We build attachments for pick-and-place machines and sell them through automation dealers. Their customers lift parts from close-packed trays and set them down in wider fixtures, and ask for a servo variable pitch module: six tool positions in a row whose spacing changes together.

1. Six positions, evenly spaced at any pitch from 12 to 42 mm, set by one servo axis.
2. Each carries 0.5 kg, with vertical shocks of 3 g, and can push 20 N along the row against hose drag.
3. A full stroke in 0.35 s or less; 60 cycles a minute through a two-shift day.
4. Each position repeats within 0.1 mm.
5. No larger than 360 mm along the row, 230 mm across and 115 mm high, without cables. No heavier than 10 kg.
6. Existing grippers need three M4 threads, at 0 and ±46.5 mm across the row, and two 4 H7 dowel holes at ±23.25 mm. They overhang the ends, so nothing may stand above the tool faces.
7. Machine beds have M5 threads in two rows 114 mm apart, at ±70 and ±90 mm from the module's middle. Bolting down is from above.
8. Customers' cabinets hold a 220 V drive for a 400 W servo, and 24 V for sensors.
9. If the drive loses its place at full speed, the module must stop itself without damage.
10. Indoor use, dry, inside the machine's guard.
11. 300 a year, at a build cost near €1,200 with motor but without drive.
12. We are a machining and assembly shop. Tooling money is €4,000 for the whole product. After heat treatment we can correct only plain round and flat faces.

## Design

**Six positions from one shaft**

At 42 mm pitch the outer positions stand at ±105 mm, and at 12 mm they stand at ±30. So the outer pair travels 75 mm each, the next pair 45 and the middle pair 15. Whatever drives them must hold the ratio 5:3:1.

Six small servo axes would do it, but not for €1,200. A scissor linkage is cheap, yet its pivot play adds up from gap to gap, and I have 0.1 mm to spend. A sliding plate with fanned slots avoids that. At a 45° slope, though, the plate needs 75 mm of stroke and a second guide, and standing upright it won't fit in 115 mm of height.

I choose a drum cam with one groove for each position. Each slider takes its place from its own groove, so errors don't add. The cam swings 300°, which gives 0.1 mm of pitch per degree and leaves 60° for an end stop. The leads are 18, 54 and 90 mm, left-handed on one half and right-handed on the other. On a 50 mm drum the rollers bear at a mean radius of 23.25 mm, where the slopes are 7°, 20° and 32°. A thinner drum would steepen the outer grooves.

**Closing to 12 mm**

Most miniature rail carriages are longer than 12 mm, and so is a 5 × 10 × 15 ball bush. Bushes can overlap if neighbours use different rods. I set four 5 mm rods at ±15.5 and ±36 mm, and each slider rides on two of them. The bars are 10 mm thick, so 2 mm remains between them when closed. Each bush stands 6 mm out of its bar and enters a 12 mm clearance hole in the next one. On the outermost sliders the bushes point inward, since an end plate is only 1 mm away when open. The middle two bars are mirror images of the other four.

The rods are slender. A loaded slider is 0.57 kg, or 17 N at 3 g, and the nearer rod takes 36/51.5 of that, 12 N. Three sliders share a rod, so when closed some 35 N sits near the middle of a 222 mm span. With free ends the sag would be 35 × 222³/(48 × 206,000 × 30.7) = 1.3 mm, and the bars would touch the deck 1 mm below. The ends sit 9.5 and 7 mm deep with 0.02 mm of play. Fixed ends give 0.3 mm, and the play adds about 0.15. That clears the deck.

**Torque, and the limit the followers set**

I plan a 0.3 s stroke. The cam then peaks at 2,000°/s and accelerates at 233 rad/s². A solid 3.5 kg drum has ½ × 3.5 × 0.025² = 0.0011 kg m² and needs 0.26 N m; the loaded sliders need 0.08. Pushing 20 N at all six positions takes 20 × 0.0516 = 1.0 N m. That makes about 1.4 N m before friction and the motor's own inertia.

A 400 W servo gives 1.27 N m. Through an 18:36 belt at 95 % that is 2.4 N m at the cam, and 7.2 peak. The peak is too much. The middle sliders move only 2.87 mm per radian, so 2 N m already puts 700 N on one blocked follower, which is rated 919 N static. The drive's torque is therefore limited to 2 N m. It also trips at 0.2 N m above the torque learnt for the stroke, which is 70 N on a blocked middle slider.

In line with the cam, the motor would make the module over 420 mm long. Folded back beside the body, it leaves 321 mm. The belt is HTD 5M, 15 mm wide, on 91.4 mm centres. The motor slides 3 mm in and 6 mm out. Its screws enter a steel nut plate that slides below the cover's seat, and a jack screw draws the plate outward.

**A cam we can't correct after hardening**

Grooves cut soft and then quenched would move, and we couldn't finish them. So the cam is wear steel of 450 HB, hard before we start. It is turned, its grooves are ball-milled to size on a driven rotary axis, and its journals are ground. The grooves are 8.04 mm wide for 8 mm rollers. Past each end of the swing they bend into a dwell and end after 15°.

A pair of 7001 bearings, back to back, locates the cam at the drive end. A 6901 floats at the other, because over 30 K the aluminium body grows some 0.08 mm more than the steel.

**Frame**

The gripper holes at ±46.5 mm set the 102 mm width. The body is a 222 mm length of 6063-T6 extrusion with a tunnel for the cam, corner bosses for screws and a 12 mm slot milled in the deck. One die is the only tooling I plan for the €4,000; its price isn't in yet. The end plates, motor plate, feet, covers and sliders are 6061-T6, milled from stock. In steel these frame parts would weigh about three times as much and break the 10 kg limit. The idle plate has its bearing bore, rod holes and dowel holes finished in one set-up. The drive plate's bearing bore and rod seats open on opposite faces, so there the rods' place depends on the second clamping. Both plates end 3 mm below the tool faces.

**When the drive loses its place**

Under the end cap, a flag breaks a sensor's beam 2.7° past either end of the swing. At about 4° a steel dog on the cam meets a polyurethane buffer on a pin. Cam and sliders carry about 0.9 J at full speed, and I estimate 600 N on the buffer. By 6.5° every roller is in its dwell, so the sliders stop moving while the cam is still being caught. The outer ones run on 0.74 mm and stay 0.26 mm off the end plates. The pin's collar is a hard stop at 13.4°, before the grooves end.

**Cables, assembly and service**

Power and encoder cables leave the motor's side plugs. The thin 24 V lead leaves the end cap by a grommet in an open notch, so it can be changed with its plugs on. All three join in one sleeve.

Dowels and feet go on first. The cam enters with its drive plate and bearings, then the idle plate closes the other end. The sliders are lowered, their followers through the slot into the grooves, and the rods are fed through from the idle end. The bushes are bonded, and the compound sets while they are on the rods, so they line up. Motor plate, cam pulley, nut plate, motor, belt and cover follow, then sensors, flag, dog and cap. Bed screws are driven from above; on the motor's side the key goes down a 10.4 mm gap at one foot, and the sensor lead is held aside at the other.

**Check against the brief**

1. Six positions, 12 to 42 mm, one axis: met.
2. 0.5 kg at 3 g: met for a payload centred on its bar, with about 0.4 mm of the 1 mm deck clearance left at the bar's end; for off-centre payloads the permitted offset must be worked out, then tested. 20 N push: met for torque, if the drag is part of the stroke that the drive learns, since the trip's 0.2 N m is only 14 N on an outermost slider. It puts 20 × 31.75/2 = 318 N mm on each short bush, and a steady push will shorten bush life; to be tested, once the maker's moment rating is set against it. If that falls short, each rod needs more bush length.
3. Stroke: 0.3 s by calculation, which leaves 0.4 s of each cycle for picking and placing. Two-shift wear of bushes and grooves: to be tested. The outer bushes run 0.15 × 60 × 960 = 8,640 m a day, so their life under the push must be calculated first.
4. Repeatability: to be tested. Groove play alone is 0.04/cos 32° = 0.047 mm at the outer sliders, and each 0.1° of belt backlash adds 0.025 mm. That allows 0.2° at most; beyond it, the drive must approach each pitch from one side.
5. Size: met, 321 × 207 × 100 mm with plugs. Mass: met by estimate, 8.5 kg.
6. Gripper pattern, tool faces highest: met.
7. Bed pattern, bolted from above: met, with holes at ±70 and ±90 mm in rows 114 mm apart.
8. 220 V, 400 W, 24 V: met.
9. Self-stopping: to be tested. A blow can turn the dog about 1.3° on its flats.
10. Dry indoor use in a guard: met. Rods and slot are open, so it isn't for dusty work.
11. 300 a year at €1,200: not costed. One motor, one die, stock bushes and followers, and no gearbox serve it, but parts and machining must be priced before release.
12. Heat treatment: met; no groove is heat-treated after cutting. Tooling: only one piece needs a die, but the €4,000 limit isn't shown to hold until that die is quoted.

The weak spot is one short bush per rod. A hard jam at the torque limit can mark it: 700 N at a middle slider's tool face puts 11,000 N mm on each bush. This stays open. Either the bars get longer guides, or the buyer must agree to replace bushes after a jam.

design.py (build123d, millimetres) builds the pieces and their assembly, and ends with product, the parts list, where each made piece names the folder of its shop programs. Its other words: bodies: what moves as one, the first standing still; joins: how the copies of a body hold; joints: a tree, each at 0 in the pose drawn; couples: gears, screws, belts and cables; cables: drawn only; order: each copy with the way it comes from, and how far; show: about six seconds of the product at work; in_place: wound, tied or threaded where it sits; yearly: how many are made in a year; spec: the ratings, loads, sizes and flows of such a product; drives: what moves each axis; tools: tool points with their payload. Part 1 of 2:

FILE: design.py
"""Six-slider servo variable pitch module: a drum cam, turned by a belt, spaces six bars evenly from 12 to 42 mm."""

import math

from build123d import *


# Pieces that stand across the module are drawn with X across it, Y up and Z along it, and the cam's axis at the origin.

# Pitch law
PITCH_CLOSED, PITCH_OPEN = 12, 42
PITCH_DRAWN = 40
PITCH_RATE = 0.1  # mm of pitch for a degree of the cam
SHARES = (-2.5, -1.5, -0.5, 0.5, 1.5, 2.5)  # each slider's place, in pitches from the middle
CAM_SWING = (PITCH_OPEN - PITCH_CLOSED) / PITCH_RATE
CAM_DRAWN = (PITCH_DRAWN - PITCH_CLOSED) / PITCH_RATE
DOG_ANGLE = (360 - CAM_SWING) / 2  # from the stop pin to the stop dog, at either end of the swing

# Holes and edges
THREAD_PITCH = {2: 0.4, 3: 0.5, 4: 0.7, 5: 0.8}
CLEARANCE = {2: 2.4, 3: 3.4, 4: 4.5, 5: 5.5}
COUNTERBORE = {2: 4.2, 4: 8, 5: 9.5}
RUN_OUT = 2  # pitches of drilled hole under a thread
POINT_ANGLE = 140
LEAD_IN = 0.3
EDGE = 0.4
SLIP = 0.02  # a hole that a bought pin, rod or ring slides into is this much larger
PRESS = 0.02  # one that holds it is this much smaller
DOWEL_D = 4
M5_SINK = 5.5


def mirrored(*points):
    """Each point and its twin across the middle."""
    return [(side * x, y) for x, y in points for side in (1, -1)]


# Body
WIDTH, BODY_L = 102, 222
BELOW, DECK = 35, 30  # underside and top, from the cam's axis
BODY_WALL, BODY_CORNER = 4, 1
TUNNEL_W, TUNNEL_R, RIB = 56, 5, 3
BOSS, DOWEL_BOSS_W, DOWEL_BOSS_H, BOSS_R, CHAMBER_R = 14, 12, 10, 4, 1.5
SLOT_W = 12
BOSS_X = WIDTH / 2 - BOSS / 2
BODY_SCREWS = mirrored((BOSS_X, DECK - BOSS / 2), (BOSS_X, BOSS / 2 - BELOW))
BODY_DOWELS = mirrored((BOSS_X, 0))
END_THREAD, END_DOWEL_IN = 13, 10
DOWEL_ROOM = 1  # reamed hole left under a dowel

# Feet
FOOT_L, FOOT_W, FOOT_AT = 128, 40, 80
FOOT_T = 10
FOOT_HOLE_STEP, MOUNT_ROWS = 20, 114
MOUNT_HOLES = mirrored((MOUNT_ROWS / 2, FOOT_HOLE_STEP / 2), (MOUNT_ROWS / 2, -FOOT_HOLE_STEP / 2))
FOOT_SCREWS = mirrored((BOSS_X, FOOT_HOLE_STEP / 2), (BOSS_X, -FOOT_HOLE_STEP / 2))
FOOT_DOWELS = mirrored((BOSS_X, 0))
FOOT_THREAD, FOOT_DOWEL_IN = 9, 7
CAM_HEIGHT = FOOT_T + BELOW

# Rods, bushes and sliders
ROD_D = 5
ROD_RISE, ROD_SEAT, ROD_CHAMFER = 43, 7, 0.5
ROD_OUTER, ROD_INNER = 36, 15.5
RODS = (ROD_OUTER, ROD_INNER, -ROD_INNER, -ROD_OUTER)  # counted from the motor's side
BUSH_D, BUSH_L, BUSH_OUT = 10, 15, 6
BUSH_SEAT_D = BUSH_D + SLIP  # the bushes are bonded, and line up on the rods as the compound sets
BUSH_SPAN, BUSH_GROOVE, BUSH_ROOT = 10.2, 1.1, 9.6
BUSH_LIP_D, PASS_D = 8, 12  # the lip that a bush is pushed to; the hole that takes a neighbour's bush
SLIDER_T, SLIDER_H = 10, 24
TOOL_STEP = 23.25
TOOL_THREADS, TOOL_DOWELS = (-2 * TOOL_STEP, 0, 2 * TOOL_STEP), (-TOOL_STEP, TOOL_STEP)
TOOL_THREAD_DEPTH, TOOL_DOWEL_DEPTH = 8, 5
LUG_W, LUG_H = 10, 3.5  # reaches into the slot and carries the follower
LUG_BORE_D, LUG_BORE_L, LUG_THREAD = 4.01, 4.3, 9.5  # 4 H7 for the follower's ground shank, and M4 beyond it
OUTER_SEATS, INNER_SEATS = RODS[0::2], RODS[1::2]

# Cam follower CFS4
ROLLER_D, ROLLER_W, ROLLER_BORE, ROLLER_EDGE = 8, 5, 5, 0.2
STUD_D, STUD_L, STUD_SHANK, STUD_COLLAR, STUD_HEAD, STUD_FLANGE_D = 4, 8, 4, 1, 1, 7

# End plates and end cap
PLATE_TOP, PLATE_CHAMFER = 52, 2
FACET_W, FACET_DROP = 7, 1  # the drive plate's top falls away at both ends
IDLE_T, DRIVE_T, CAP_L = 10, 11, 28
RECESS_D, RECESS_DEPTH = 52, 2.5  # the drum's ends turn in the plates
ROD_END_PLAY = 0.5  # under the end cap
ROD_L = IDLE_T + BODY_L + ROD_SEAT - ROD_END_PLAY
CAP_WALL, POCKET_R = 3, 8
CAP_ROOM = [(14, -32), (48, -15), (48, 31), (30, 49), (-30, 49), (-48, 31), (-48, -15), (-14, -32)]
CAP_SCREWS = mirrored((44.5, 45), (33, -29.5))
CAP_SINK, IDLE_THREAD = 9, 7.1

# Cam bearings: a pair of 7001 in the drive plate, a floating 6901 in the idle plate, all sealed
JOURNAL_D = 12
BEARING_D, BEARING_W, INNER_RING_D = 28, 8, 17.1
FLOATING_D, FLOATING_W, FLOATING_RING_D = 24, 6, 15.8
RING_SEAT_D = JOURNAL_D + 0.01  # m5: the inner rings are pressed on, the outer rings slide in
RING_GAP, OUTER_RING_WALL, SEAL_RECESS = 0.25, 2.25, 0.3
LIP_T, LIP_D, HOUSING_D = 2, 24, 46
RETAINER_T, RETAINER_NOSE, RETAINER_PCD, RETAINER_THREAD, RETAINER_PLAY = 3, 1.5, 36, 6.5, 0.04
RETAINER_GAP = 0.3  # the flange stays off the housing, so that the nose clamps the outer rings
RETAINER_SINK_D = 6.9
HOUSING_L = RECESS_DEPTH + LIP_T + 2 * BEARING_W + RETAINER_NOSE - RETAINER_GAP
RETAINER_SCREWS = [(RETAINER_PCD / 2 * math.cos(math.radians(a)), RETAINER_PCD / 2 * math.sin(math.radians(a))) for a in range(45, 360, 90)]
SHOULDER_D, IDLE_SHOULDER_D, SPACER_L, SPACER_BORE = 16, 15, 5, 12.05
NUT_D, NUT_L, NUT_PITCH = 22, 4, 1  # KM1
CLIP_T, CLIP_GROOVE_D, CLIP_GROOVE_W = 1, 11.5, 1.1  # DIN 471

# Cam
DRUM_D, DRUM_L, DRUM_CHAMFER, SHAFT_CHAMFER = 50, 226, 0.5, 0.5
GROOVE_W = ROLLER_D + 0.04  # milled to size in steel that is already hard, so no quench moves it
FLANK_H, GROOVE_CORNER = 3.5, 2.5  # the round corners below the flanks are a ball mill's
FLOOR_R = DRUM_D / 2 - FLANK_H - GROOVE_CORNER
CONTACT_R = 23.25  # the middle of the roller's track
BLEND_R, OVERRUN = 5, 15  # past each end of the swing a groove turns into a dwell, and ends round after so many degrees
IDLE_SHOULDER = -BODY_L / 2 - (IDLE_T + RECESS_DEPTH - FLOATING_W) / 2
CLIP_AT = IDLE_SHOULDER - FLOATING_W
DOG_FLATS, DOG_SEAT_L, FLAG_THREAD = 8, 7.2, 8  # two flats on the idle journal carry flag and stop dog
DRIVE_SHOULDER = BODY_L / 2 + RECESS_DEPTH + LIP_T
SPACER_AT = DRIVE_SHOULDER + 2 * BEARING_W
NUT_AT = SPACER_AT + SPACER_L
RELIEF_AT, RELIEF_W, RELIEF_D = SPACER_AT + 2.5, 2, 10.5
PULLEY_AT = NUT_AT + NUT_L + 0.5
INPUT_D, INPUT_L, INPUT_PLAY = 10, 25, 0.01
SEAT_D = INPUT_D - INPUT_PLAY
CAM_END = PULLEY_AT + INPUT_L
CAM_KEY, CAM_KEY_L, CAM_KEY_SEAT, CAM_KEY_AT = 3, 16, 1.8, PULLEY_AT + 15.5  # DIN 6885
CENTRE_D = 4  # 60 degree centre hole

# Belt drive, HTD 5M
BELT_PITCH, BELT_W, BELT_TEETH = 5, 15, 64
BELT_BACK, BELT_LAND = 1.17, 0.57  # outside and inside the pitch line
BELT_TOOTH = [(0.58, 1.94), (1.07, 1.61), (1.44, 0.97), (1.8, 0)]  # half a tooth: along the belt, below the land
CAM_TEETH, MOTOR_TEETH = 36, 18
PULLEY_FACE, PULLEY_FLANGE, PULLEY_HUB_L, PULLEY_HUB_D = 17, 1.5, 8, 28
PULLEY_L = PULLEY_HUB_L + PULLEY_FACE  # without flanges
MOTOR_FLANGE_D = 32  # these flanges guide the belt; the cam's pulley has none, so that the belt slides on
CAM_HUB_KEYWAY, MOTOR_HUB_KEYWAY = 1.4, 2.3
BELT_AT = PULLEY_AT + PULLEY_FACE / 2
CAM_PITCH_R, MOTOR_PITCH_R = (n * BELT_PITCH / (2 * math.pi) for n in (CAM_TEETH, MOTOR_TEETH))
SPANS = BELT_PITCH * (BELT_TEETH - (CAM_TEETH + MOTOR_TEETH) / 2)
MOTOR_OFFSET = (SPANS + math.sqrt(SPANS**2 - 8 * (CAM_PITCH_R - MOTOR_PITCH_R) ** 2)) / 4
BELT_LEAN = math.asin((CAM_PITCH_R - MOTOR_PITCH_R) / MOTOR_OFFSET)
BELT_RUN = MOTOR_OFFSET * math.cos(BELT_LEAN)
BELT_PHASE = -CAM_PITCH_R * BELT_LEAN  # a tooth lies at the top of the cam's pulley

# Servo motor, standard 60 mm flange: 50 spigot, 70 bolt circle, 14 shaft
FRAME, MOTOR_L, MOTOR_FLANGE_T, FLANGE_R = 60, 123, 7, 4
MOTOR_FLAT, CHANNEL_R = 36, 5.5
STATOR_END, ENCODER_START, SEAM = 74, 103, 0.4  # from the flange's face
SPIGOT_D, SPIGOT_L, MOTOR_PCD = 50, 3, 70
MOTOR_SHAFT_D, MOTOR_SHAFT_L, MOTOR_SHAFT_IN = 14, 30, 20
MOTOR_KEY, MOTOR_KEY_L, MOTOR_KEY_SEAT, MOTOR_KEY_AT = 5, 20, 3, 18  # DIN 6885
MOTOR_HOLE = MOTOR_PCD / 2 * math.cos(math.radians(45))
MOTOR_HOLES = mirrored((MOTOR_HOLE, MOTOR_HOLE), (MOTOR_HOLE, -MOTOR_HOLE))
RATED_TORQUE, PEAK_TORQUE, BELT_EFFICIENCY = 1.27, 3.81, 0.95
# Plugs: middle from the flange's face, pedestal, length, height, cable's height, gland nut, cable
ENCODER_PLUG = dict(at=115.5, pedestal=5, length=13, height=15, outlet=10, nut=13.5, nut_l=11, cable=6.5)
POWER_PLUG = dict(at=64, pedestal=2, length=20, height=13.5, outlet=8.5, nut=12.5, nut_l=10, cable=7)
PLUG_W, PLUG_NECK, PLUG_SCREW_AT, PLUG_GRIP, PLUG_THREAD = 20, 1.5, 7, 8, 5.5
PLUG_FOOT, PLUG_STEP = 4, 0.6  # the hood stands back from its foot
SOCKET_W, SOCKET_H = 7, 4

# Motor plate and belt cover
MOTOR_PLATE_T, COVER_T, COVER_END, COVER_CORNER = 10, 40, 132, 1
COVER_WALL, COVER_ROOM = 3, (-39, 121)
COVER_SCREWS = [(-45, 28), (-45, -28), (126.5, 12), (126.5, -12)]
COVER_SINK, COVER_THREAD = 5.5, 6.7
MOTOR_PLATE_SCREWS = mirrored((32, 20), (32, -20))
SLIDE_IN, SLIDE_OUT = 3, 6  # the motor's travel, to fit and tighten the belt
SPIGOT_SLOT_W, HOUSING_HOLE_D = 50.1, HOUSING_D + 0.5
# The motor's screws go into a steel nut plate, which slides in a pocket below the cover's seat; a jack screw draws it outward
NUT_PLATE_T, NUT_PLATE_EDGE, NUT_PLATE_FRONT, NUT_PLATE_BORE = 6, 5, 25, 35
NUT_POCKET_R, NUT_POCKET_FRONT, NUT_POCKET_DEPTH = NUT_PLATE_EDGE + 0.25, NUT_PLATE_FRONT + 0.5, NUT_PLATE_T + 0.3
NUT_FLOOR = MOTOR_PLATE_T - NUT_POCKET_DEPTH
JACK_AT = NUT_FLOOR + NUT_PLATE_T / 2
JACK_WALL = COVER_END - MOTOR_OFFSET - SLIDE_OUT - NUT_POCKET_FRONT
DRIVE_FACE = BODY_L / 2 + DRIVE_T
IDLE_FACE = -BODY_L / 2 - IDLE_T
COVER_AT = DRIVE_FACE + MOTOR_PLATE_T

# End stop under the cap: a dog on the cam meets a buffer 4 degrees past either end of the swing
STOP_R, STOP_SEAT_D, STOP_SEAT_L, STOP_PRESS, STOP_COLLAR_D, STOP_COLLAR_L = 32, 10, 9.5, 0.04, 12, 16
BUFFER_D, BUFFER_BORE, BUFFER_L, BUFFER_STRETCH = 20, 8, 8, 0.3
DOG_T, DOG_W, DOG_R, DOG_HUB_D, DOG_FILLET, DOG_PLAY = 6, 9, 30, 24, 4, 0.1

# Home and limit sensors and their flag
FLAG_R, FLAG_T, FLAG_W, FLAG_HUB_D, FLAG_TAB, FLAG_BEND_R = 28, 1.5, 5.5, 18, 7, 1.5
SENSOR_L, SENSOR_W, SENSOR_H, SENSOR_EAR, SENSOR_BASE = 26, 7, 12, 3, 5
SENSOR_FORK, SENSOR_GAP, SENSOR_HOLES, SENSOR_SOCKET, SENSOR_PLUG_L = 13.4, 5, 19, 11, 9
FLAG_SEAT = IDLE_FACE - SENSOR_H - 1
CAM_TIP = FLAG_SEAT - DOG_SEAT_L
SENSOR_ANGLE = 21.5  # each side of the stop pin: the flag breaks a beam 2.7 degrees past the swing, and keeps it broken as far as the dog can go
INNER_SENSOR_SCREWS, OUTER_SENSOR_SCREWS = (mirrored((r * math.sin(math.radians(SENSOR_ANGLE)), r * math.cos(math.radians(SENSOR_ANGLE))))
                                            for r in (FLAG_R - SENSOR_HOLES / 2, FLAG_R + SENSOR_HOLES / 2))
SENSOR_THREAD = 6.5
LEAD_D, LEAD_BEND = 3, 9
LEAD_DROP, LEAD_LEVEL = 38, -6  # the lead runs down the idle plate, and out through a notch in the cap's rim
GROMMET_AT, GROMMET_HOLE, GROMMET_PANEL, GROMMET_RECESS = 4.2, 5, 1.5, 10
P_CLIP_T, P_CLIP_REACH, P_CLIP_THREAD = 1.2, 9.5, 7
P_CLIP_GRIP, LEAD_LIFT = 2 * P_CLIP_T + 0.2, P_CLIP_T + LEAD_D / 2
INNER_CLIP = (LEAD_DROP - P_CLIP_REACH, 6)
OUTER_CLIP_AT, OUTER_CLIP_LEVEL = -12, BOSS / 2 - BELOW

LOW = (Align.CENTER, Align.CENTER, Align.MIN)
HIGH = (Align.CENTER, Align.CENTER, Align.MAX)


# Features that several pieces share


def turned(*outline):
    """The solid of an outline of (radius, z) points turned about Z."""
    with BuildPart() as solid:
        with BuildSketch(Plane.XZ):
            Polygon(*outline, align=None)
        revolve(axis=Axis.Z)
    return solid.part


def on_face(normal, points):
    """Places for holes that enter a face with this outward normal."""
    return Locations(*[Plane(point, z_dir=normal) for point in points])


def on_front(z, points):
    return on_face((0, 0, 1), [(x, y, z) for x, y in points])


def on_back(z, points):
    return on_face((0, 0, -1), [(x, y, z) for x, y in points])


def point_of(d):
    """Length of a drill's point."""
    return d / 2 / math.tan(math.radians(POINT_ANGLE / 2))


def hole(d, *further):
    """Cuts a hole with a chamfered mouth; further: its outline on from there, as (radius, z)."""
    add(turned((0, 0), (d / 2 + LEAD_IN, 0), (d / 2, -LEAD_IN), *further), mode=Mode.SUBTRACT)


def through(d, thickness):
    hole(d, (d / 2, LEAD_IN - thickness), (d / 2 + LEAD_IN, -thickness), (0, -thickness))


def blind(d, depth, drill, drilled):
    hole(d, (d / 2, -depth), (drill / 2, -depth), (drill / 2, -drilled), (0, -drilled - point_of(drill)))


def tap_drill(m, depth):
    """Diameter and depth of the drilled hole for a thread."""
    return m - THREAD_PITCH[m], depth + RUN_OUT * THREAD_PITCH[m]


def ream_drill(d, depth):
    """Diameter and depth of the drilled hole for a reamed one."""
    return round(d - 0.2, 1), depth + 0.6


def tapped(m, depth):
    blind(m, depth, *tap_drill(m, depth))


def reamed(d, depth):
    blind(d, depth, *ream_drill(d, depth))


def counterbored(m, sink, thickness):
    hole(COUNTERBORE[m], (COUNTERBORE[m] / 2, -sink), (CLEARANCE[m] / 2, -sink), (CLEARANCE[m] / 2, -thickness), (0, -thickness))


def plate_outline(faceted=False):
    """Corners of the end plates and the end cap."""
    side = WIDTH / 2
    top = [(side - FACET_DROP, PLATE_TOP - FACET_DROP), (side - FACET_W, PLATE_TOP)] if faceted else [(side - PLATE_CHAMFER, PLATE_TOP)]
    half = [(side - BODY_CORNER, -BELOW), (side, BODY_CORNER - BELOW), (side, PLATE_TOP - PLATE_CHAMFER), *top]
    return half + [(-x, y) for x, y in half[::-1]]


def cover_outline():
    """Corners of the motor plate and the belt cover."""
    half = [(-WIDTH / 2, COVER_CORNER - BELOW), (COVER_CORNER - WIDTH / 2, -BELOW), (COVER_END - COVER_CORNER, -BELOW), (COVER_END, COVER_CORNER - BELOW)]
    return half + [(x, -y) for x, y in half[::-1]]


def cover_room():
    return [(COVER_ROOM[0], COVER_WALL - BELOW), (COVER_ROOM[1], COVER_WALL - BELOW), (COVER_ROOM[1], BELOW - COVER_WALL), (COVER_ROOM[0], BELOW - COVER_WALL)]


def slab(outline, z0, z1):
    """A plate with the edges of both faces broken."""
    with BuildPart() as plate:
        with BuildSketch(Plane.XY.offset(z0)):
            Polygon(*outline, align=None)
        extrude(amount=z1 - z0)
        chamfer(plate.edges().group_by(Axis.Z)[0] + plate.edges().group_by(Axis.Z)[-1], EDGE)
    return plate.part


def room(outline, radius=POCKET_R):
    with BuildSketch() as pocket:
        Polygon(*outline, align=None)
        fillet(pocket.vertices(), radius)
    return pocket.sketch


def slot_ends(x, y):
    """How far what lies at x, y on the motor slides on the motor plate."""
    return [(MOTOR_OFFSET + x - SLIDE_IN, y), (MOTOR_OFFSET + x + SLIDE_OUT, y)]


def motor_slot(x, y, width):
    with BuildSketch() as slot:
        SlotArc(Edge.make_line(*slot_ends(x, y)), width)
    return slot.sketch


def nut_pocket():
    """Corners of the nut plate's pocket, without the two slots for its ears."""
    back, front, side = MOTOR_OFFSET - SLIDE_IN - MOTOR_HOLE - NUT_POCKET_R, COVER_END - JACK_WALL, MOTOR_HOLE + NUT_POCKET_R
    return [(back, -side), (front, -side), (front, side), (back, side)]


def dog_hole():
    """Fits the two flats on the idle journal."""
    with BuildSketch() as flatted:
        Circle(JOURNAL_D / 2 + DOG_PLAY)
        Rectangle(DOG_FLATS + 2 * DOG_PLAY, 2 * JOURNAL_D, mode=Mode.INTERSECT)
    return flatted.sketch


# Made pieces


def body_section():
    """The extrusion: the cam's tunnel between two ribs, and a chamber with screw bosses on each side."""
    rib, wall, boss, dowel = TUNNEL_W / 2 + RIB, WIDTH / 2 - BODY_WALL, WIDTH / 2 - BOSS, WIDTH / 2 - DOWEL_BOSS_W
    floor, roof = BODY_WALL - BELOW, DECK - BODY_WALL
    with BuildSketch() as chamber:
        Polygon((rib, floor), (boss, floor), (boss, BOSS - BELOW), (wall, BOSS - BELOW), (wall, -DOWEL_BOSS_H / 2), (dowel, -DOWEL_BOSS_H / 2),
                (dowel, DOWEL_BOSS_H / 2), (wall, DOWEL_BOSS_H / 2), (wall, DECK - BOSS), (boss, DECK - BOSS), (boss, roof), (rib, roof), align=None)
        corners = chamber.vertices()
        tips = [v for v in corners if rib + 1 < v.X < wall - 1 and floor + 1 < v.Y < roof - 1]
        roots = [v for v in corners if v not in tips]
        fillet(tips, BOSS_R)
        fillet([v for v in chamber.vertices() if any(v.distance_to(root) < 0.01 for root in roots)], CHAMBER_R)
    with BuildSketch() as section:
        with Locations((0, (DECK - BELOW) / 2)):
            Rectangle(WIDTH, DECK + BELOW)
            chamfer(section.vertices(), BODY_CORNER)
            RectangleRounded(TUNNEL_W, roof - floor, TUNNEL_R, mode=Mode.SUBTRACT)
        add([chamber.sketch, chamber.sketch.mirror(Plane.YZ)], mode=Mode.SUBTRACT)
    return section.sketch


def under_body(points):
    """Where these holes of both feet meet the body's underside."""
    return [(x, -BELOW, side * FOOT_AT + y) for side in (-1, 1) for x, y in points]


def make_body():
    with BuildPart() as body:
        extrude(body_section(), amount=BODY_L / 2, both=True)
        with Locations((0, DECK, 0)):
            Box(SLOT_W, 3 * BODY_WALL, BODY_L, mode=Mode.SUBTRACT)
        for on_end, z in ((on_front, BODY_L / 2), (on_back, -BODY_L / 2)):
            with on_end(z, BODY_SCREWS):
                tapped(5, END_THREAD)
            with on_end(z, BODY_DOWELS):
                reamed(DOWEL_D - PRESS, END_DOWEL_IN + DOWEL_ROOM)
        with on_face((0, -1, 0), under_body(FOOT_SCREWS)):
            tapped(5, FOOT_THREAD)
        with on_face((0, -1, 0), under_body(FOOT_DOWELS)):
            reamed(DOWEL_D - PRESS, FOOT_DOWEL_IN + DOWEL_ROOM)
        with on_face((1, 0, 0), [(WIDTH / 2, OUTER_CLIP_LEVEL, OUTER_CLIP_AT)]):
            tapped(4, P_CLIP_THREAD)
    return body.part


def foot_outline():
    return [(FOOT_L / 2, -FOOT_W / 2), (FOOT_L / 2, FOOT_W / 2), (-FOOT_L / 2, FOOT_W / 2), (-FOOT_L / 2, -FOOT_W / 2)]


def make_foot():
    with BuildPart() as foot:
        add(slab(foot_outline(), 0, FOOT_T))
        with on_front(FOOT_T, MOUNT_HOLES):
            counterbored(5, M5_SINK, FOOT_T)
        with on_back(0, FOOT_SCREWS):
            counterbored(5, M5_SINK, FOOT_T)
        with on_back(0, FOOT_DOWELS):
            through(DOWEL_D + SLIP, FOOT_T)
    return foot.part


def make_idle_plate():
    """The face against the body is z = 0."""
    with BuildPart() as plate:
        add(slab(plate_outline(), -IDLE_T, 0))
        with on_front(0, [(0, 0)]):
            hole(RECESS_D, (RECESS_D / 2, -RECESS_DEPTH), (0, -RECESS_DEPTH))
        with on_back(-IDLE_T, [(0, 0)]):
            through(FLOATING_D + SLIP, IDLE_T - RECESS_DEPTH)
        with on_back(-IDLE_T, [(x, ROD_RISE) for x in RODS]):
            through(ROD_D + SLIP, IDLE_T)
        with on_back(-IDLE_T, BODY_DOWELS):
            through(DOWEL_D + SLIP, IDLE_T)
        with on_back(-IDLE_T, [(0, STOP_R)]):
            hole(STOP_SEAT_D, (STOP_SEAT_D / 2, -IDLE_T), (0, -IDLE_T))
        with on_back(-IDLE_T, BODY_SCREWS):
            counterbored(5, M5_SINK, IDLE_T)
        with on_back(-IDLE_T, [*CAP_SCREWS, INNER_CLIP]):
            tapped(4, IDLE_THREAD)
        with on_back(-IDLE_T, OUTER_SENSOR_SCREWS):
            tapped(3, SENSOR_THREAD)
        with on_back(-IDLE_T, INNER_SENSOR_SCREWS):
            hole(3, (1.5, -IDLE_T), (0, -IDLE_T))
        with on_face((0, 1, 0), [(x, PLATE_TOP, -IDLE_T / 2) for x in RODS]):  # set screws on the rods
            hole(4, (2, ROD_RISE - PLATE_TOP), (0, ROD_RISE - PLATE_TOP))
    return plate.part


def make_drive_plate():
    """The face against the body is z = 0."""
    with BuildPart() as plate:
        add(slab(plate_outline(faceted=True), 0, DRIVE_T))
        Cylinder(HOUSING_D / 2, HOUSING_L, align=LOW)
        chamfer(plate.edges().group_by(Axis.Z)[-1], EDGE)
        with on_front(HOUSING_L, [(0, 0)]):
            lip = RECESS_DEPTH + LIP_T - HOUSING_L
            hole(BEARING_D + SLIP, ((BEARING_D + SLIP) / 2, lip), (LIP_D / 2, lip), (LIP_D / 2, -HOUSING_L), (0, -HOUSING_L))
        with on_back(0, [(0, 0)]):
            hole(RECESS_D, (RECESS_D / 2, -RECESS_DEPTH), (0, -RECESS_DEPTH))
        with on_front(HOUSING_L, RETAINER_SCREWS):
            tapped(3, RETAINER_THREAD)
        with on_front(DRIVE_T, BODY_SCREWS):
            counterbored(5, M5_SINK, DRIVE_T)
        with on_front(DRIVE_T, MOTOR_PLATE_SCREWS):
            hole(5, (2.5, -DRIVE_T), (0, -DRIVE_T))
        with on_back(0, BODY_DOWELS):
            hole(DOWEL_D + SLIP, ((DOWEL_D + SLIP) / 2, -DRIVE_T), (0, -DRIVE_T))
        with on_back(0, [(x, ROD_RISE) for x in RODS]):
            reamed(ROD_D + SLIP, ROD_SEAT)
    return plate.part


def make_end_cap():
    """The rim is z = 0."""
    with BuildPart() as cap:
        add(slab(plate_outline(), -CAP_L, 0))
        extrude(room(CAP_ROOM), amount=CAP_WALL - CAP_L, mode=Mode.SUBTRACT)
        with on_back(-CAP_L, CAP_SCREWS):
            counterbored(4, CAP_SINK, CAP_L)
        for width, depth in ((GROMMET_RECESS, CAP_WALL - GROMMET_PANEL), (GROMMET_HOLE, CAP_WALL + 1)):  # the notch that the lead's grommet slides into
            with BuildSketch(Plane.YZ.offset(WIDTH / 2)):
                with Locations((LEAD_LEVEL, 0)):
                    SlotCenterToCenter(2 * GROMMET_AT, width, rotation=90)
            extrude(amount=-depth, mode=Mode.SUBTRACT)
    return cap.part


def make_motor_plate():
    """The face against the drive plate and the motor is z = 0."""
    with BuildPart() as plate:
        add(slab(cover_outline(), 0, MOTOR_PLATE_T))
        extrude(motor_slot(0, 0, SPIGOT_SLOT_W), amount=MOTOR_PLATE_T, mode=Mode.SUBTRACT)
        chamfer(plate.faces().sort_by(Axis.Z)[0].inner_wires()[0].edges(), LEAD_IN)
        for x, y in MOTOR_HOLES:
            extrude(motor_slot(x, y, CLEARANCE[5]), amount=MOTOR_PLATE_T, mode=Mode.SUBTRACT)
        with BuildSketch(Plane.XY.offset(NUT_FLOOR)):
            add(room(nut_pocket(), NUT_POCKET_R))
            add([motor_slot(MOTOR_HOLE, y, 2 * NUT_POCKET_R) for y in (MOTOR_HOLE, -MOTOR_HOLE)])
        extrude(amount=NUT_POCKET_DEPTH, mode=Mode.SUBTRACT)
        with on_face((1, 0, 0), [(COVER_END, 0, JACK_AT)]):
            hole(CLEARANCE[3], (CLEARANCE[3] / 2, -JACK_WALL), (0, -JACK_WALL))
        with on_front(MOTOR_PLATE_T, [(0, 0)]):
            through(HOUSING_HOLE_D, MOTOR_PLATE_T)
        with on_front(MOTOR_PLATE_T, BODY_DOWELS):
            through(DOWEL_D + SLIP, MOTOR_PLATE_T)
        with on_front(MOTOR_PLATE_T, MOTOR_PLATE_SCREWS):
            counterbored(5, M5_SINK, MOTOR_PLATE_T)
        with on_front(MOTOR_PLATE_T, COVER_SCREWS):
            tapped(4, COVER_THREAD)
    return plate.part


def nut_plate_blank():
    with BuildSketch() as blank:
        back = MOTOR_HOLE + NUT_PLATE_EDGE
        with Locations((-back, 0)):
            Rectangle(back + NUT_PLATE_FRONT, 2 * MOTOR_HOLE, align=(Align.MIN, Align.CENTER))
        with Locations((0, MOTOR_HOLE), (0, -MOTOR_HOLE)):
            SlotCenterToCenter(2 * MOTOR_HOLE, 2 * NUT_PLATE_EDGE)
        Circle(NUT_PLATE_BORE / 2, mode=Mode.SUBTRACT)
    return blank.sketch


def make_nut_plate():
    """The motor's axis is Z; the face on the pocket's floor is z = 0."""
    with BuildPart() as plate:
        extrude(nut_plate_blank(), amount=NUT_PLATE_T)
        with on_back(0, MOTOR_HOLES):
            hole(5, (2.5, -NUT_PLATE_T), (0, -NUT_PLATE_T))
        with on_face((1, 0, 0), [(NUT_PLATE_FRONT, 0, NUT_PLATE_T / 2)]):
            hole(3, (1.5, -NUT_PLATE_FRONT), (0, -NUT_PLATE_FRONT))
    return plate.part


def make_belt_cover():
    """The rim is z = 0."""
    with BuildPart() as cover:
        add(slab(cover_outline(), 0, COVER_T))
        extrude(room(cover_room()), amount=COVER_T - COVER_WALL, mode=Mode.SUBTRACT)
        with on_front(COVER_T, COVER_SCREWS):
            counterbored(4, COVER_SINK, COVER_T)
    return cover.part


def slider(seats):
    """A bar with its origin between the rods; its two bushes stand out of the +Z face."""
    with BuildPart() as bar:
        Box(WIDTH, SLIDER_H, SLIDER_T)
        with Locations((0, -SLIDER_H / 2 - LUG_H / 2, 0)):
            Box(LUG_W, LUG_H, SLIDER_T)
        chamfer(bar.edges().group_by(Axis.Y)[-1], LEAD_IN)
        with on_front(SLIDER_T / 2, [(x, 0) for x in seats]):
            hole(BUSH_SEAT_D, (BUSH_SEAT_D / 2, BUSH_OUT - BUSH_L), (BUSH_LIP_D / 2, BUSH_OUT - BUSH_L), (BUSH_LIP_D / 2, -SLIDER_T), (0, -SLIDER_T))
        with on_front(SLIDER_T / 2, [(x, 0) for x in RODS if x not in seats]):
            hole(PASS_D, (PASS_D / 2, -SLIDER_T), (0, -SLIDER_T))
        with on_face((0, 1, 0), [(x, SLIDER_H / 2, 0) for x in TOOL_THREADS]):  # tool face: three M4 and two 4 H7
            tapped(4, TOOL_THREAD_DEPTH)
        with on_face((0, 1, 0), [(x, SLIDER_H / 2, 0) for x in TOOL_DOWELS]):
            reamed(DOWEL_D, TOOL_DOWEL_DEPTH)
        with on_face((0, -1, 0), [(0, -SLIDER_H / 2 - LUG_H, 0)]):
            tapped(STUD_D, LUG_THREAD)
            hole(LUG_BORE_D, (LUG_BORE_D / 2, -LUG_BORE_L), (0, -LUG_BORE_L))
    return bar.part


def make_outer_slider():
    return slider(OUTER_SEATS)


def make_inner_slider():
    return slider(INNER_SEATS)


def make_guide_rod():
    with BuildPart() as rod:
        Cylinder(ROD_D / 2, ROD_L, align=LOW)
        chamfer(rod.edges().filter_by(GeomType.CIRCLE), ROD_CHAMFER)
    return rod.part


def groove_lean(share, angle):
    """A groove's slope, in radians, where the cam has turned so far from closed: even over the swing, and fading in the blends."""
    past = max(-angle, angle - CAM_SWING, 0)
    slope = math.atan(math.degrees(abs(share) * PITCH_RATE) / CONTACT_R)
    return math.copysign(math.asin(max(math.sin(slope) - math.radians(past) * CONTACT_R / BLEND_R, 0)), share)


def groove_place(share, angle):
    """Where the slider stands there. Past the swing the outer ones run on by 0.75, and so stop short of the end plates."""
    run_on = BLEND_R * (math.cos(groove_lean(share, angle)) - math.cos(groove_lean(share, 0)))
    return share * (PITCH_CLOSED + PITCH_RATE * min(max(angle, 0), CAM_SWING)) + math.copysign(run_on, share * angle)


def groove_joints(share):
    """The angles at which dwell, blend, helix, blend and dwell begin and end."""
    blend = math.degrees(BLEND_R * math.sin(abs(groove_lean(share, 0))) / CONTACT_R)
    return [-OVERRUN, -blend, 0, CAM_SWING, CAM_SWING + blend, CAM_SWING + OVERRUN]


def on_groove(share, angle):
    """X is the roller's axis, and Y runs along the groove."""
    return Pos(0, 0, groove_place(share, angle)) * Rot(0, 0, -DOG_ANGLE - angle) * Rot(-math.degrees(groove_lean(share, angle)), 0, 0)


def groove(share):
    with BuildSketch(Plane.XZ) as section:
        with Locations((FLOOR_R, 0)):
            Rectangle(FLANK_H + GROOVE_CORNER + 1, GROOVE_W, align=(Align.MIN, Align.CENTER))
        fillet(section.vertices().group_by(Axis.X)[0], GROOVE_CORNER)
    joints, half = groove_joints(share), section.sketch.split(Plane.XY).face()
    with BuildPart() as cut:
        for start, end, steps in zip(joints, joints[1:], (4, 4, 40, 4, 4)):
            loft([on_groove(share, start + (end - start) * k / steps) * section.sketch.face() for k in range(steps + 1)])
        for angle, way in ((joints[0], -1), (joints[-1], 1)):
            add(on_groove(share, angle) * revolve(half, Axis((0, 0, 0), (way, 0, 0)), 180, mode=Mode.PRIVATE))
    return cut.part


def cam_idle_end():
    """Outline of the idle end, from its tip to the drum."""
    journal, shoulder = RING_SEAT_D / 2, IDLE_SHOULDER_D / 2
    return [(journal - SHAFT_CHAMFER, CAM_TIP), (journal, CAM_TIP + SHAFT_CHAMFER), (journal, IDLE_SHOULDER), (shoulder, IDLE_SHOULDER), (shoulder, -DRUM_L / 2),
            (DRUM_D / 2 - DRUM_CHAMFER, -DRUM_L / 2), (DRUM_D / 2, DRUM_CHAMFER - DRUM_L / 2)]


def cam_drive_end():
    """Outline of the drive end, from the pulley's seat to the drum."""
    journal, thread, seat, step = RING_SEAT_D / 2, JOURNAL_D / 2, SEAT_D / 2, RELIEF_AT + RELIEF_W / 2
    return [(seat - SHAFT_CHAMFER, CAM_END), (seat, CAM_END - SHAFT_CHAMFER), (seat, PULLEY_AT), (thread - SHAFT_CHAMFER, PULLEY_AT), (thread, PULLEY_AT - SHAFT_CHAMFER), (thread, step),
            (journal, step - SHAFT_CHAMFER), (journal, DRIVE_SHOULDER), (SHOULDER_D / 2, DRIVE_SHOULDER), (SHOULDER_D / 2, DRUM_L / 2), (DRUM_D / 2 - DRUM_CHAMFER, DRUM_L / 2), (DRUM_D / 2, DRUM_L / 2 - DRUM_CHAMFER)]


def make_cam():
    """+X lies between the grooves' ends, and carries the keyway and the stop dog."""
    with BuildPart() as cam:
        add(turned((0, CAM_TIP), *cam_idle_end(), *cam_drive_end()[::-1], (0, CAM_END)))
        with BuildPart(mode=Mode.SUBTRACT):  # three right-hand grooves, and their left-hand twins
            add([groove(share) for share in SHARES if share < 0])
            mirror(about=Plane.XY)
        for z, width, d in ((CLIP_AT - CLIP_GROOVE_W, CLIP_GROOVE_W, CLIP_GROOVE_D), (RELIEF_AT, RELIEF_W, RELIEF_D)):
            add(turned((d / 2, z), (JOURNAL_D, z), (JOURNAL_D, z + width), (d / 2, z + width)), mode=Mode.SUBTRACT)
        with BuildSketch(Plane((SEAT_D / 2 - CAM_KEY_SEAT, 0, CAM_KEY_AT), x_dir=(0, 0, 1), z_dir=(1, 0, 0))):
            SlotOverall(CAM_KEY_L, CAM_KEY)
        extrude(amount=CAM_KEY, mode=Mode.SUBTRACT)
        with Locations((0, 0, FLAG_SEAT)):
            with PolarLocations(DOG_FLATS / 2, 2):
                Box(JOURNAL_D, JOURNAL_D, DOG_SEAT_L, align=(Align.MIN, Align.CENTER, Align.MAX), mode=Mode.SUBTRACT)
        with on_back(CAM_TIP, [(0, 0)]):
            tapped(4, FLAG_THREAD)
        with Locations((0, 0, CAM_END)):
            Cone(0, CENTRE_D / 2, CENTRE_D / 2 / math.tan(math.radians(30)), align=HIGH, mode=Mode.SUBTRACT)
    return cam.part


def make_bearing_retainer():
    """Its nose enters the bore and bears on the outer ring."""
    with BuildPart() as retainer:
        Cylinder(HOUSING_D / 2, RETAINER_T, align=LOW)
        Cylinder((BEARING_D - RETAINER_PLAY) / 2, RETAINER_NOSE, align=HIGH)
        Hole(LIP_D / 2)
        chamfer(retainer.edges().group_by(Axis.Z)[0] + retainer.edges().group_by(Axis.Z)[-1], LEAD_IN)
        with on_front(RETAINER_T, RETAINER_SCREWS):
            CounterSinkHole(CLEARANCE[3] / 2, RETAINER_SINK_D / 2, RETAINER_T, 90)
    return retainer.part


def make_spacer():
    with BuildPart() as spacer:
        Cylinder(SHOULDER_D / 2, SPACER_L, align=LOW)
        Hole(SPACER_BORE / 2)
        chamfer(spacer.edges().filter_by(GeomType.CIRCLE), LEAD_IN)
    return spacer.part


def make_home_flag():
    """An arm along +X whose bent tab passes through the sensor's fork. The face against the cam is z = 0."""
    bend_at = FLAG_R - FLAG_T / 2 - FLAG_BEND_R
    with BuildPart() as flag:
        with BuildSketch():
            Circle(FLAG_HUB_D / 2)
            Rectangle(bend_at, FLAG_W, align=(Align.MIN, Align.CENTER))
            add(dog_hole(), mode=Mode.SUBTRACT)
        extrude(amount=-FLAG_T)
        revolve(flag.faces().sort_by(Axis.X)[-1], Axis((bend_at, 0, FLAG_BEND_R), (0, -1, 0)), 90)
        extrude(flag.faces().sort_by(Axis.Z)[-1], amount=FLAG_TAB - FLAG_BEND_R)
    return flag.part


def dog_blank():
    with BuildSketch() as blank:
        Circle(DOG_HUB_D / 2)
        SlotArc(Edge.make_line((0, 0), (DOG_R - DOG_W / 2, 0)), DOG_W)
        fillet([v for v in blank.vertices() if 0 < v.X < DOG_HUB_D / 2], DOG_FILLET)
        add(dog_hole(), mode=Mode.SUBTRACT)
    return blank.sketch


def make_stop_dog():
    """An arm along +X; the outer face is z = 0."""
    with BuildPart() as dog:
        extrude(dog_blank(), amount=DOG_T)
    return dog.part


def stop_pin_seat():
    """Outline of the stop pin from the end that is pressed in to its collar, which bears on the idle plate at z = 0."""
    seat = (STOP_SEAT_D + STOP_PRESS) / 2
    return [(seat - SHAFT_CHAMFER, -STOP_SEAT_L), (seat, SHAFT_CHAMFER - STOP_SEAT_L), (seat, 0), (STOP_COLLAR_D / 2, 0)]


def stop_pin_nose():
    """Its outline from the end that carries the buffer to the collar."""
    nose, end = (BUFFER_BORE + BUFFER_STRETCH) / 2, STOP_COLLAR_L + BUFFER_L + SHAFT_CHAMFER
    return [(nose - SHAFT_CHAMFER, end), (nose, end - SHAFT_CHAMFER), (nose, STOP_COLLAR_L), (STOP_COLLAR_D / 2, STOP_COLLAR_L)]


def make_stop_pin():
    with BuildPart() as pin:
        add(turned((0, -STOP_SEAT_L), *stop_pin_seat(), *stop_pin_nose()[::-1], (0, STOP_COLLAR_L + BUFFER_L + SHAFT_CHAMFER)))
    return pin.part


# Bought pieces


def hexagon_socket(z, across_flats, depth):
    with BuildSketch() as socket:
        RegularPolygon(across_flats / 2, 6, major_radius=False)
    extrude(Plane.XY.offset(z) * socket.sketch, amount=-depth, mode=Mode.SUBTRACT)


def shank(m, length):
    return [(m / 2, 0.12 * m - length), (0.38 * m, -length), (0, -length)]


def make_cap_screw(m, length):
    """ISO 4762"""
    head, key = {2: (3.8, 1.5), 3: (5.5, 2.5), 4: (7, 3), 5: (8.5, 4)}[m]
    with BuildPart() as screw:
        add(turned((0, m), (0.45 * head, m), (head / 2, 0.9 * m), (head / 2, 0), (m / 2, 0), *shank(m, length)))
        hexagon_socket(m, key, 0.55 * m)
    return screw.part


def make_retainer_screw():
    """ISO 10642 M3 x 8"""
    with BuildPart() as screw:
        add(turned((0, 0), (3.36, 0), (1.5, -1.86), *shank(3, 8)))
        hexagon_socket(0, 2, 1.3)
    return screw.part


def make_button_screw():
    """ISO 7380 M4 x 8"""
    with BuildPart() as screw:
        add(turned((0, 2.2), (1.55, 2.2), (3.45, 0.88), (3.8, 0.33), (3.8, 0), (2, 0), *shank(4, 8)))
        hexagon_socket(2.2, 2.5, 1.3)
    return screw.part


def make_set_screw():
    """ISO 4026 M4 x 4"""
    with BuildPart() as screw:
        add(turned((0, 0), (2, 0), *shank(4, 4)))
        hexagon_socket(0, 2, 1.6)
    return screw.part


def make_stop_buffer():
    with BuildPart() as buffer:
        Cylinder(BUFFER_D / 2, BUFFER_L, align=LOW)
        Hole(BUFFER_BORE / 2)
    return buffer.part


def make_flag_washer():
    """ISO 7093 M4"""
    with BuildPart() as washer:
        Cylinder(6, 1, align=LOW)
        Hole(2.15)
    return washer.part


def make_dowel(length):
    """ISO 8734; the end with the lead is z = 0."""
    with BuildPart() as pin:
        add(turned((0, 0), (DOWEL_D / 2 - 0.17, 0), (DOWEL_D / 2, 0.63), (DOWEL_D / 2, length), (0, length)))
        fillet(pin.edges().sort_by(Axis.Z)[-1], 0.3)
    return pin.part


def make_key(size, length, lead):
    """DIN 6885 A"""
    with BuildPart() as key:
        with BuildSketch():
            SlotOverall(length, size)
        extrude(amount=size)
        chamfer(key.edges().group_by(Axis.Z)[0] + key.edges().group_by(Axis.Z)[-1], lead)
    return key.part


def make_ball_bush():
    with BuildPart() as bush:
        Cylinder(BUSH_D / 2, BUSH_L, align=LOW)
        chamfer(bush.edges().filter_by(GeomType.CIRCLE), 0.2)
        with Locations((0, 0, (BUSH_L - BUSH_SPAN) / 2), (0, 0, (BUSH_L + BUSH_SPAN) / 2 - BUSH_GROOVE)):
            Cylinder(BUSH_D, BUSH_GROOVE, align=LOW, mode=Mode.SUBTRACT)
            Cylinder(BUSH_ROOT / 2, BUSH_GROOVE, align=LOW)
        with Locations((0, 0, 0), (0, 0, BUSH_L)):  # the seals lie a little inside the sleeve
            Cylinder(4, 0.6, mode=Mode.SUBTRACT)
        Hole(ROD_D / 2 + SLIP)
    return bush.part


def make_follower_stud():
    """The collar bears on the slider at z = 0; the roller lies above it."""
    top = STUD_COLLAR + ROLLER_W
    with BuildPart() as stud:
        add(turned((0, top + STUD_HEAD), (STUD_FLANGE_D / 2 - 0.3, top + STUD_HEAD), (STUD_FLANGE_D / 2, top + STUD_HEAD - 0.3), (STUD_FLANGE_D / 2, top + SLIP), (ROLLER_BORE / 2 - SLIP, top + SLIP),
                   (ROLLER_BORE / 2 - SLIP, STUD_COLLAR - SLIP), (STUD_FLANGE_D / 2, STUD_COLLAR - SLIP), (STUD_FLANGE_D / 2, 0), (STUD_D / 2, 0), *shank(STUD_D, STUD_L)))
        hexagon_socket(top + STUD_HEAD, 2.5, 2.5)
    return stud.part


def make_follower_roller():
    with BuildPart() as roller:
        Cylinder(ROLLER_D / 2, ROLLER_W, align=LOW)
        chamfer(roller.edges().filter_by(GeomType.CIRCLE), ROLLER_EDGE)
        Hole(ROLLER_BORE / 2)
    return roller.part


def make_inner_ring(ring_d, width):
    with BuildPart() as ring:
        Cylinder(ring_d / 2, width, align=LOW)
        Hole(JOURNAL_D / 2)
        chamfer(ring.edges().filter_by(GeomType.CIRCLE).group_by(SortBy.RADIUS)[0], 0.3)
    return ring.part


def make_outer_ring(d, ring_d, width):
    with BuildPart() as ring:
        Cylinder(d / 2, width, align=LOW)
        chamfer(ring.edges().filter_by(GeomType.CIRCLE), 0.3)
        Hole(ring_d / 2 + RING_GAP)
        with Locations((0, 0, 0), (0, 0, width)):
            Cylinder(d / 2 - OUTER_RING_WALL, 2 * SEAL_RECESS, mode=Mode.SUBTRACT)
    return ring.part


def make_lock_nut():
    with BuildPart() as nut:
        add(turned((JOURNAL_D / 2, 0), (8.5, 0), (NUT_D / 2, 1.2), (NUT_D / 2, NUT_L), (JOURNAL_D / 2, NUT_L)))
        with PolarLocations(NUT_D / 2, 4):
            Box(4, 3, NUT_L, align=LOW, mode=Mode.SUBTRACT)
    return nut.part


def make_circlip():
    inner, lug, back, gap, lug_w = CLIP_GROOVE_D / 2, 3.3, 1.8, 3.3, 3.4
    with BuildPart() as ring:
        with BuildSketch():
            with Locations((0, 0.2 * back)):
                Circle(inner + 0.8 * back)
            with Locations(*mirrored(((gap + lug_w) / 2, -0.6 * inner))):
                Rectangle(lug_w, inner + lug, align=(Align.CENTER, Align.MAX))
            Circle(inner + lug, mode=Mode.INTERSECT)
            Circle(inner, mode=Mode.SUBTRACT)
            Rectangle(gap, inner + 2 * lug, align=(Align.CENTER, Align.MAX), mode=Mode.SUBTRACT)
            with Locations(*mirrored(((gap + lug_w) / 2, -6.5))):
                Circle(0.85, mode=Mode.SUBTRACT)
        extrude(amount=CLIP_T)
    return ring.part


def make_pulley(teeth, bore, key, keyway, flange_d=0):
    """The hub's end is z = 0; the keyway, a tooth space and one set screw lie along +X, the other set screw along +Y."""
    tip, length = teeth * BELT_PITCH / (2 * math.pi) - BELT_LAND, PULLEY_L + (2 * PULLEY_FLANGE if flange_d else 0)
    with BuildSketch() as space:
        Polygon((0.3, 1.63), (-2.16, 1.53), (-2.16, -1.53), (0.3, -1.63), align=None)
        fillet(space.vertices().sort_by(Axis.X)[:2], 1.48)
    with BuildPart() as pulley:
        Cylinder(PULLEY_HUB_D / 2, PULLEY_HUB_L, align=LOW)
        with BuildSketch(Plane.XY.offset(PULLEY_HUB_L)):
            Circle(tip)
            with PolarLocations(tip, teeth):
                add(space.sketch, mode=Mode.SUBTRACT)
        extrude(amount=length - PULLEY_HUB_L)
        if flange_d:
            with Locations((0, 0, PULLEY_HUB_L), (0, 0, length - PULLEY_FLANGE)):
                Cylinder(flange_d / 2, PULLEY_FLANGE, align=LOW)
        with on_front(length, [(0, 0)]):
            through(bore, length)
        Box(bore / 2 + keyway, key, length, align=(Align.MIN, Align.CENTER, Align.MIN), mode=Mode.SUBTRACT)
        for way in ((1, 0, 0), (0, 1, 0)):
            with on_face(way, [(0, 0, PULLEY_HUB_L / 2)]):
                Cylinder(2, PULLEY_HUB_D, align=LOW, mode=Mode.SUBTRACT)
    return pulley.part


def pulley_threads(bore, keyway):
    return [{"male": False, "d": 4, "pitch": 0.7, "from": [x * start, y * start, PULLEY_HUB_L / 2], "to": [x * PULLEY_HUB_D / 2, y * PULLEY_HUB_D / 2, PULLEY_HUB_L / 2]}
            for x, y, start in ((1, 0, bore / 2 + keyway), (0, 1, bore / 2))]


def on_belt(s, h):
    """The point that lies s along the belt, clockwise from where it leaves the cam's pulley, and h outside the pitch line."""
    small_wrap, large_wrap = MOTOR_PITCH_R * (math.pi - 2 * BELT_LEAN), CAM_PITCH_R * (math.pi + 2 * BELT_LEAN)
    s %= 2 * BELT_RUN + small_wrap + large_wrap
    if s < BELT_RUN:
        centre, r, angle, on = 0, CAM_PITCH_R, math.pi / 2 - BELT_LEAN, s
    elif s < 2 * BELT_RUN + small_wrap:
        wrapped = min(s - BELT_RUN, small_wrap)
        centre, r, angle, on = MOTOR_OFFSET, MOTOR_PITCH_R, math.pi / 2 - BELT_LEAN - wrapped / MOTOR_PITCH_R, s - BELT_RUN - wrapped
    else:
        centre, r, angle, on = 0, CAM_PITCH_R, BELT_LEAN - math.pi / 2 - (s - 2 * BELT_RUN - small_wrap) / CAM_PITCH_R, 0
    return centre + (r + h) * math.cos(angle) + on * math.sin(angle), (r + h) * math.sin(angle) - on * math.cos(angle)

def make_belt():
    tooth = [(-along, depth) for along, depth in BELT_TOOTH[::-1]] + BELT_TOOTH
    inside = [on_belt(BELT_PHASE + k * BELT_PITCH + along, -BELT_LAND - depth) for k in range(BELT_TEETH) for along, depth in tooth]
    (x1, y1), (x2, y2) = on_belt(0, BELT_BACK), on_belt(BELT_RUN, BELT_BACK)
    with BuildPart() as belt:
        with BuildSketch():
            with BuildLine():
                Line((x1, y1), (x2, y2))
                ThreePointArc((x2, y2), (MOTOR_OFFSET + MOTOR_PITCH_R + BELT_BACK, 0), (x2, -y2))
                Line((x2, -y2), (x1, -y1))
                ThreePointArc((x1, -y1), (-CAM_PITCH_R - BELT_BACK, 0), (x1, y1))
            make_face()
            Polygon(*inside[::-1], align=None, mode=Mode.SUBTRACT)
        extrude(amount=BELT_W / 2, both=True)
    return belt.part


def motor_section(inset=0):
    """The square frame with a channel at each corner for the flange screws."""
    with BuildSketch() as section:
        Rectangle(FRAME - 2 * inset, FRAME - 2 * inset)
        with GridLocations(MOTOR_FLAT + FRAME, MOTOR_FLAT + FRAME, 2, 2):
            RectangleRounded(FRAME + 2 * inset, FRAME + 2 * inset, CHANNEL_R + inset, mode=Mode.SUBTRACT)
        fillet([v for v in section.vertices() if max(abs(v.X), abs(v.Y)) > FRAME / 2 - 1], 1.5 - inset)
    return section.sketch


def plug_seat(plug):
    """Where a plug stands on the motor: its Z points away from the motor, its X towards the flange."""
    return Plane((FRAME / 2 + plug["pedestal"], 0, -plug["at"]), x_dir=(0, 0, 1), z_dir=(1, 0, 0))


def socket_outline(play=0):
    """A square with one corner cut off, so that the plug goes on one way only."""
    half = SOCKET_W / 2 + play
    with BuildSketch() as keyed:
        Polygon((-half, -half), (half, -half), (half, half - 2), (half - 2, half), (-half, half), align=None)
    return keyed.sketch


def make_servo_motor():
    """The flange's face is z = 0, and the sockets look along +X."""
    with BuildPart() as motor:
        with BuildSketch():
            RectangleRounded(FRAME, FRAME, FLANGE_R)
        extrude(amount=-MOTOR_FLANGE_T)
        extrude(motor_section(SEAM), amount=1 - MOTOR_L)
        for front, back in ((MOTOR_FLANGE_T, STATOR_END), (STATOR_END + SEAM, ENCODER_START), (ENCODER_START + SEAM, MOTOR_L)):  # stator, rear housing, encoder cover
            extrude(Plane.XY.offset(-front) * motor_section(), amount=front - back)
        chamfer(motor.edges().group_by(Axis.Z)[0], 0.8)
        Cylinder(SPIGOT_D / 2, SPIGOT_L, align=LOW)
        chamfer(motor.edges().group_by(Axis.Z)[-1], 0.5)
        with Locations(*MOTOR_HOLES):
            Cylinder(CLEARANCE[5] / 2, MOTOR_FLANGE_T, align=HIGH, mode=Mode.SUBTRACT)
        Cylinder(MOTOR_SHAFT_D / 2 + 0.03, 2 * MOTOR_SHAFT_IN, mode=Mode.SUBTRACT)
        for turn in range(0, 360, 90):  # the motor's own screws, in their notches
            for across, seat, depth in ((-15, -ENCODER_START, 5), (14.5, 4 - MOTOR_L, 4)):
                with Locations(Rot(0, 0, turn) * Pos(across, FRAME / 2 - 3, seat)):
                    Box(7.5, 7, depth, align=HIGH, mode=Mode.SUBTRACT)
                    Cylinder(2.5, 3, align=HIGH)
        for plug in (ENCODER_PLUG, POWER_PLUG):
            with Locations(plug_seat(plug)):
                Box(plug["length"] + 2, PLUG_W + 2, plug["pedestal"] + 1, align=HIGH)
            extrude(plug_seat(plug) * socket_outline(), amount=SOCKET_H)
            with Locations(*[plug_seat(plug) * Pos(0, side * PLUG_SCREW_AT) for side in (1, -1)]):
                Cylinder(1, PLUG_THREAD, align=HIGH, mode=Mode.SUBTRACT)
    return motor.part


def make_motor_shaft():
    with BuildPart() as shaft:
        with Locations((0, 0, 0.05 - MOTOR_SHAFT_IN)):
            Cylinder(MOTOR_SHAFT_D / 2, MOTOR_SHAFT_IN + MOTOR_SHAFT_L - 0.05, align=LOW)
        chamfer(shaft.edges().group_by(Axis.Z)[-1], 0.5)
        with BuildSketch(Plane((MOTOR_SHAFT_D / 2 - MOTOR_KEY_SEAT, 0, MOTOR_KEY_AT), x_dir=(0, 0, 1), z_dir=(1, 0, 0))):
            SlotOverall(MOTOR_KEY_L, MOTOR_KEY)
        extrude(amount=MOTOR_KEY, mode=Mode.SUBTRACT)
    return shaft.part


def plug_reach(plug):
    """From a plug's middle to the mouth of its gland nut."""
    return plug["length"] / 2 + PLUG_NECK + plug["nut_l"]


def make_plug(plug, slope):
    """An angled plug on z = 0 whose cable leaves along +X through a fluted gland nut; slope: how far its back leans in."""
    half, height = plug["length"] / 2, plug["height"]
    with BuildPart() as hood:
        with BuildSketch(Plane.XZ):
            Polygon((-half, 0), (half, 0), (half, height), (slope - half, height), (-half, height / 3), align=None)
        extrude(amount=PLUG_W / 2, both=True)
        with Locations((0, PLUG_W / 2, PLUG_FOOT), (0, -PLUG_W / 2, PLUG_FOOT)):
            Box(plug["length"], 2 * PLUG_STEP, height, align=LOW, mode=Mode.SUBTRACT)
        fillet(hood.edges().group_by(Axis.Z)[-1], 1)
        with BuildSketch(Plane.YZ.offset(half - 1)):
            with Locations((0, plug["outlet"])):
                Circle(plug["nut"] / 2 - 1.5)
        extrude(amount=PLUG_NECK + 1)
        with BuildSketch(Plane.YZ.offset(half + PLUG_NECK)):
            with Locations((0, plug["outlet"])):
                Circle(plug["nut"] / 2)
                with PolarLocations(plug["nut"] / 2 + 0.5, 8, 22.5):
                    Circle(1.2, mode=Mode.SUBTRACT)
                Circle(plug["cable"] / 2, mode=Mode.SUBTRACT)
        extrude(amount=plug["nut_l"])
        extrude(socket_outline(0.05), amount=SOCKET_H + 0.3, mode=Mode.SUBTRACT)
        with Locations((0, PLUG_SCREW_AT, PLUG_GRIP), (0, -PLUG_SCREW_AT, PLUG_GRIP)):
            Cylinder(CLEARANCE[2] / 2, PLUG_GRIP, align=HIGH, mode=Mode.SUBTRACT)
            Cylinder(COUNTERBORE[2] / 2, height, align=LOW, mode=Mode.SUBTRACT)
        with Locations((0, PLUG_W / 2, PLUG_GRIP), (0, -PLUG_W / 2, PLUG_GRIP)):  # the screws' recesses are open to the sides
            Box(COUNTERBORE[2], PLUG_W - 2 * PLUG_SCREW_AT, height, align=LOW, mode=Mode.SUBTRACT)
    return hood.part


def make_home_sensor():
    """A fork on z = 0 that the flag passes along X; its socket looks along -X."""
    with BuildPart() as sensor:
        with BuildSketch():
            SlotOverall(SENSOR_L, SENSOR_W, rotation=90)
            with Locations((0, SENSOR_HOLES / 2), (0, -SENSOR_HOLES / 2)):
                Circle(1.6, mode=Mode.SUBTRACT)
        extrude(amount=SENSOR_EAR)
        Box(SENSOR_W, SENSOR_FORK, SENSOR_H, align=LOW)
        with Locations((0, 0, SENSOR_BASE)):
            Box(SENSOR_W, SENSOR_GAP, SENSOR_H, align=LOW, mode=Mode.SUBTRACT)
        Box(SENSOR_SOCKET, SENSOR_FORK - 1, SENSOR_BASE, align=(Align.MAX, Align.CENTER, Align.MIN))
        with Locations((-SENSOR_SOCKET, 0, LEAD_LIFT)):
            add(sensor_plug_nose(), mode=Mode.SUBTRACT)
    return sensor.part


def sensor_plug_nose():
    """Keyed by two cut corners."""
    with BuildPart() as nose:
        with BuildSketch(Plane.YZ):
            Polygon((-5, -1.5), (5, -1.5), (5, 0.5), (4, 1.5), (-4, 1.5), (-5, 0.5), align=None)
        extrude(amount=5)
    return nose.part


def make_sensor_plug():
    with BuildPart() as plug:
        Box(SENSOR_PLUG_L, SENSOR_FORK - 1, SENSOR_BASE - 0.4, align=(Align.MAX, Align.CENTER, Align.CENTER))
        add(sensor_plug_nose())
    return plug.part


def make_grommet():
    with BuildPart() as grommet:
        with Locations((0, 0, 0.75), (0, 0, -GROMMET_PANEL - 0.75)):
            Cylinder(4, 1.5)
        fillet(grommet.edges(), 0.6)
        Cylinder(GROMMET_HOLE / 2, GROMMET_PANEL, align=HIGH)
        Hole(LEAD_D / 2)
    return grommet.part


def make_p_clip():
    """The lead runs along Y above the origin; the screw is at +X."""
    loop, bend, end, leg = (LEAD_D + P_CLIP_T) / 2, 1 + P_CLIP_T / 2, 14.5, P_CLIP_GRIP - P_CLIP_T / 2
    fall = math.asin((LEAD_LIFT - leg - bend) / (loop + bend))
    knee = (loop + bend) * math.cos(fall)
    with BuildPart() as band:
        with BuildLine(Plane.XZ) as path:
            Line((end, P_CLIP_T / 2), (0, P_CLIP_T / 2))
            CenterArc((0, LEAD_LIFT), loop, -90, -270 - math.degrees(fall))
            CenterArc((knee, leg + bend), bend, 180 - math.degrees(fall), 90 + math.degrees(fall))
            Line((knee, leg), (end, leg))
        with BuildSketch(Plane((end, 0, P_CLIP_T / 2), x_dir=(0, 1, 0), z_dir=(-1, 0, 0))):
            Rectangle(10, P_CLIP_T)
        sweep(path=path.line)
        with Locations((P_CLIP_REACH, 0)):
            Hole(2.2)
        fillet(band.edges().filter_by(Axis.Z).group_by(Axis.X)[-1], 4)
    return band.part


# Places in the product


def station(x, across=0, up=0):
    """The frame of the pieces that stand across the module, at x."""
    return Plane.YZ.location * Pos(across, CAM_HEIGHT + up, x)


def spot(x, across=0, up=0):
    return [x, across, CAM_HEIGHT + up]


TURNED_OVER = Rot(0, 180, 0)
SIDEWAYS = [Rot(0, 90, 0), Rot(-90, 0, 0)]  # Z along +X, Z along +Y
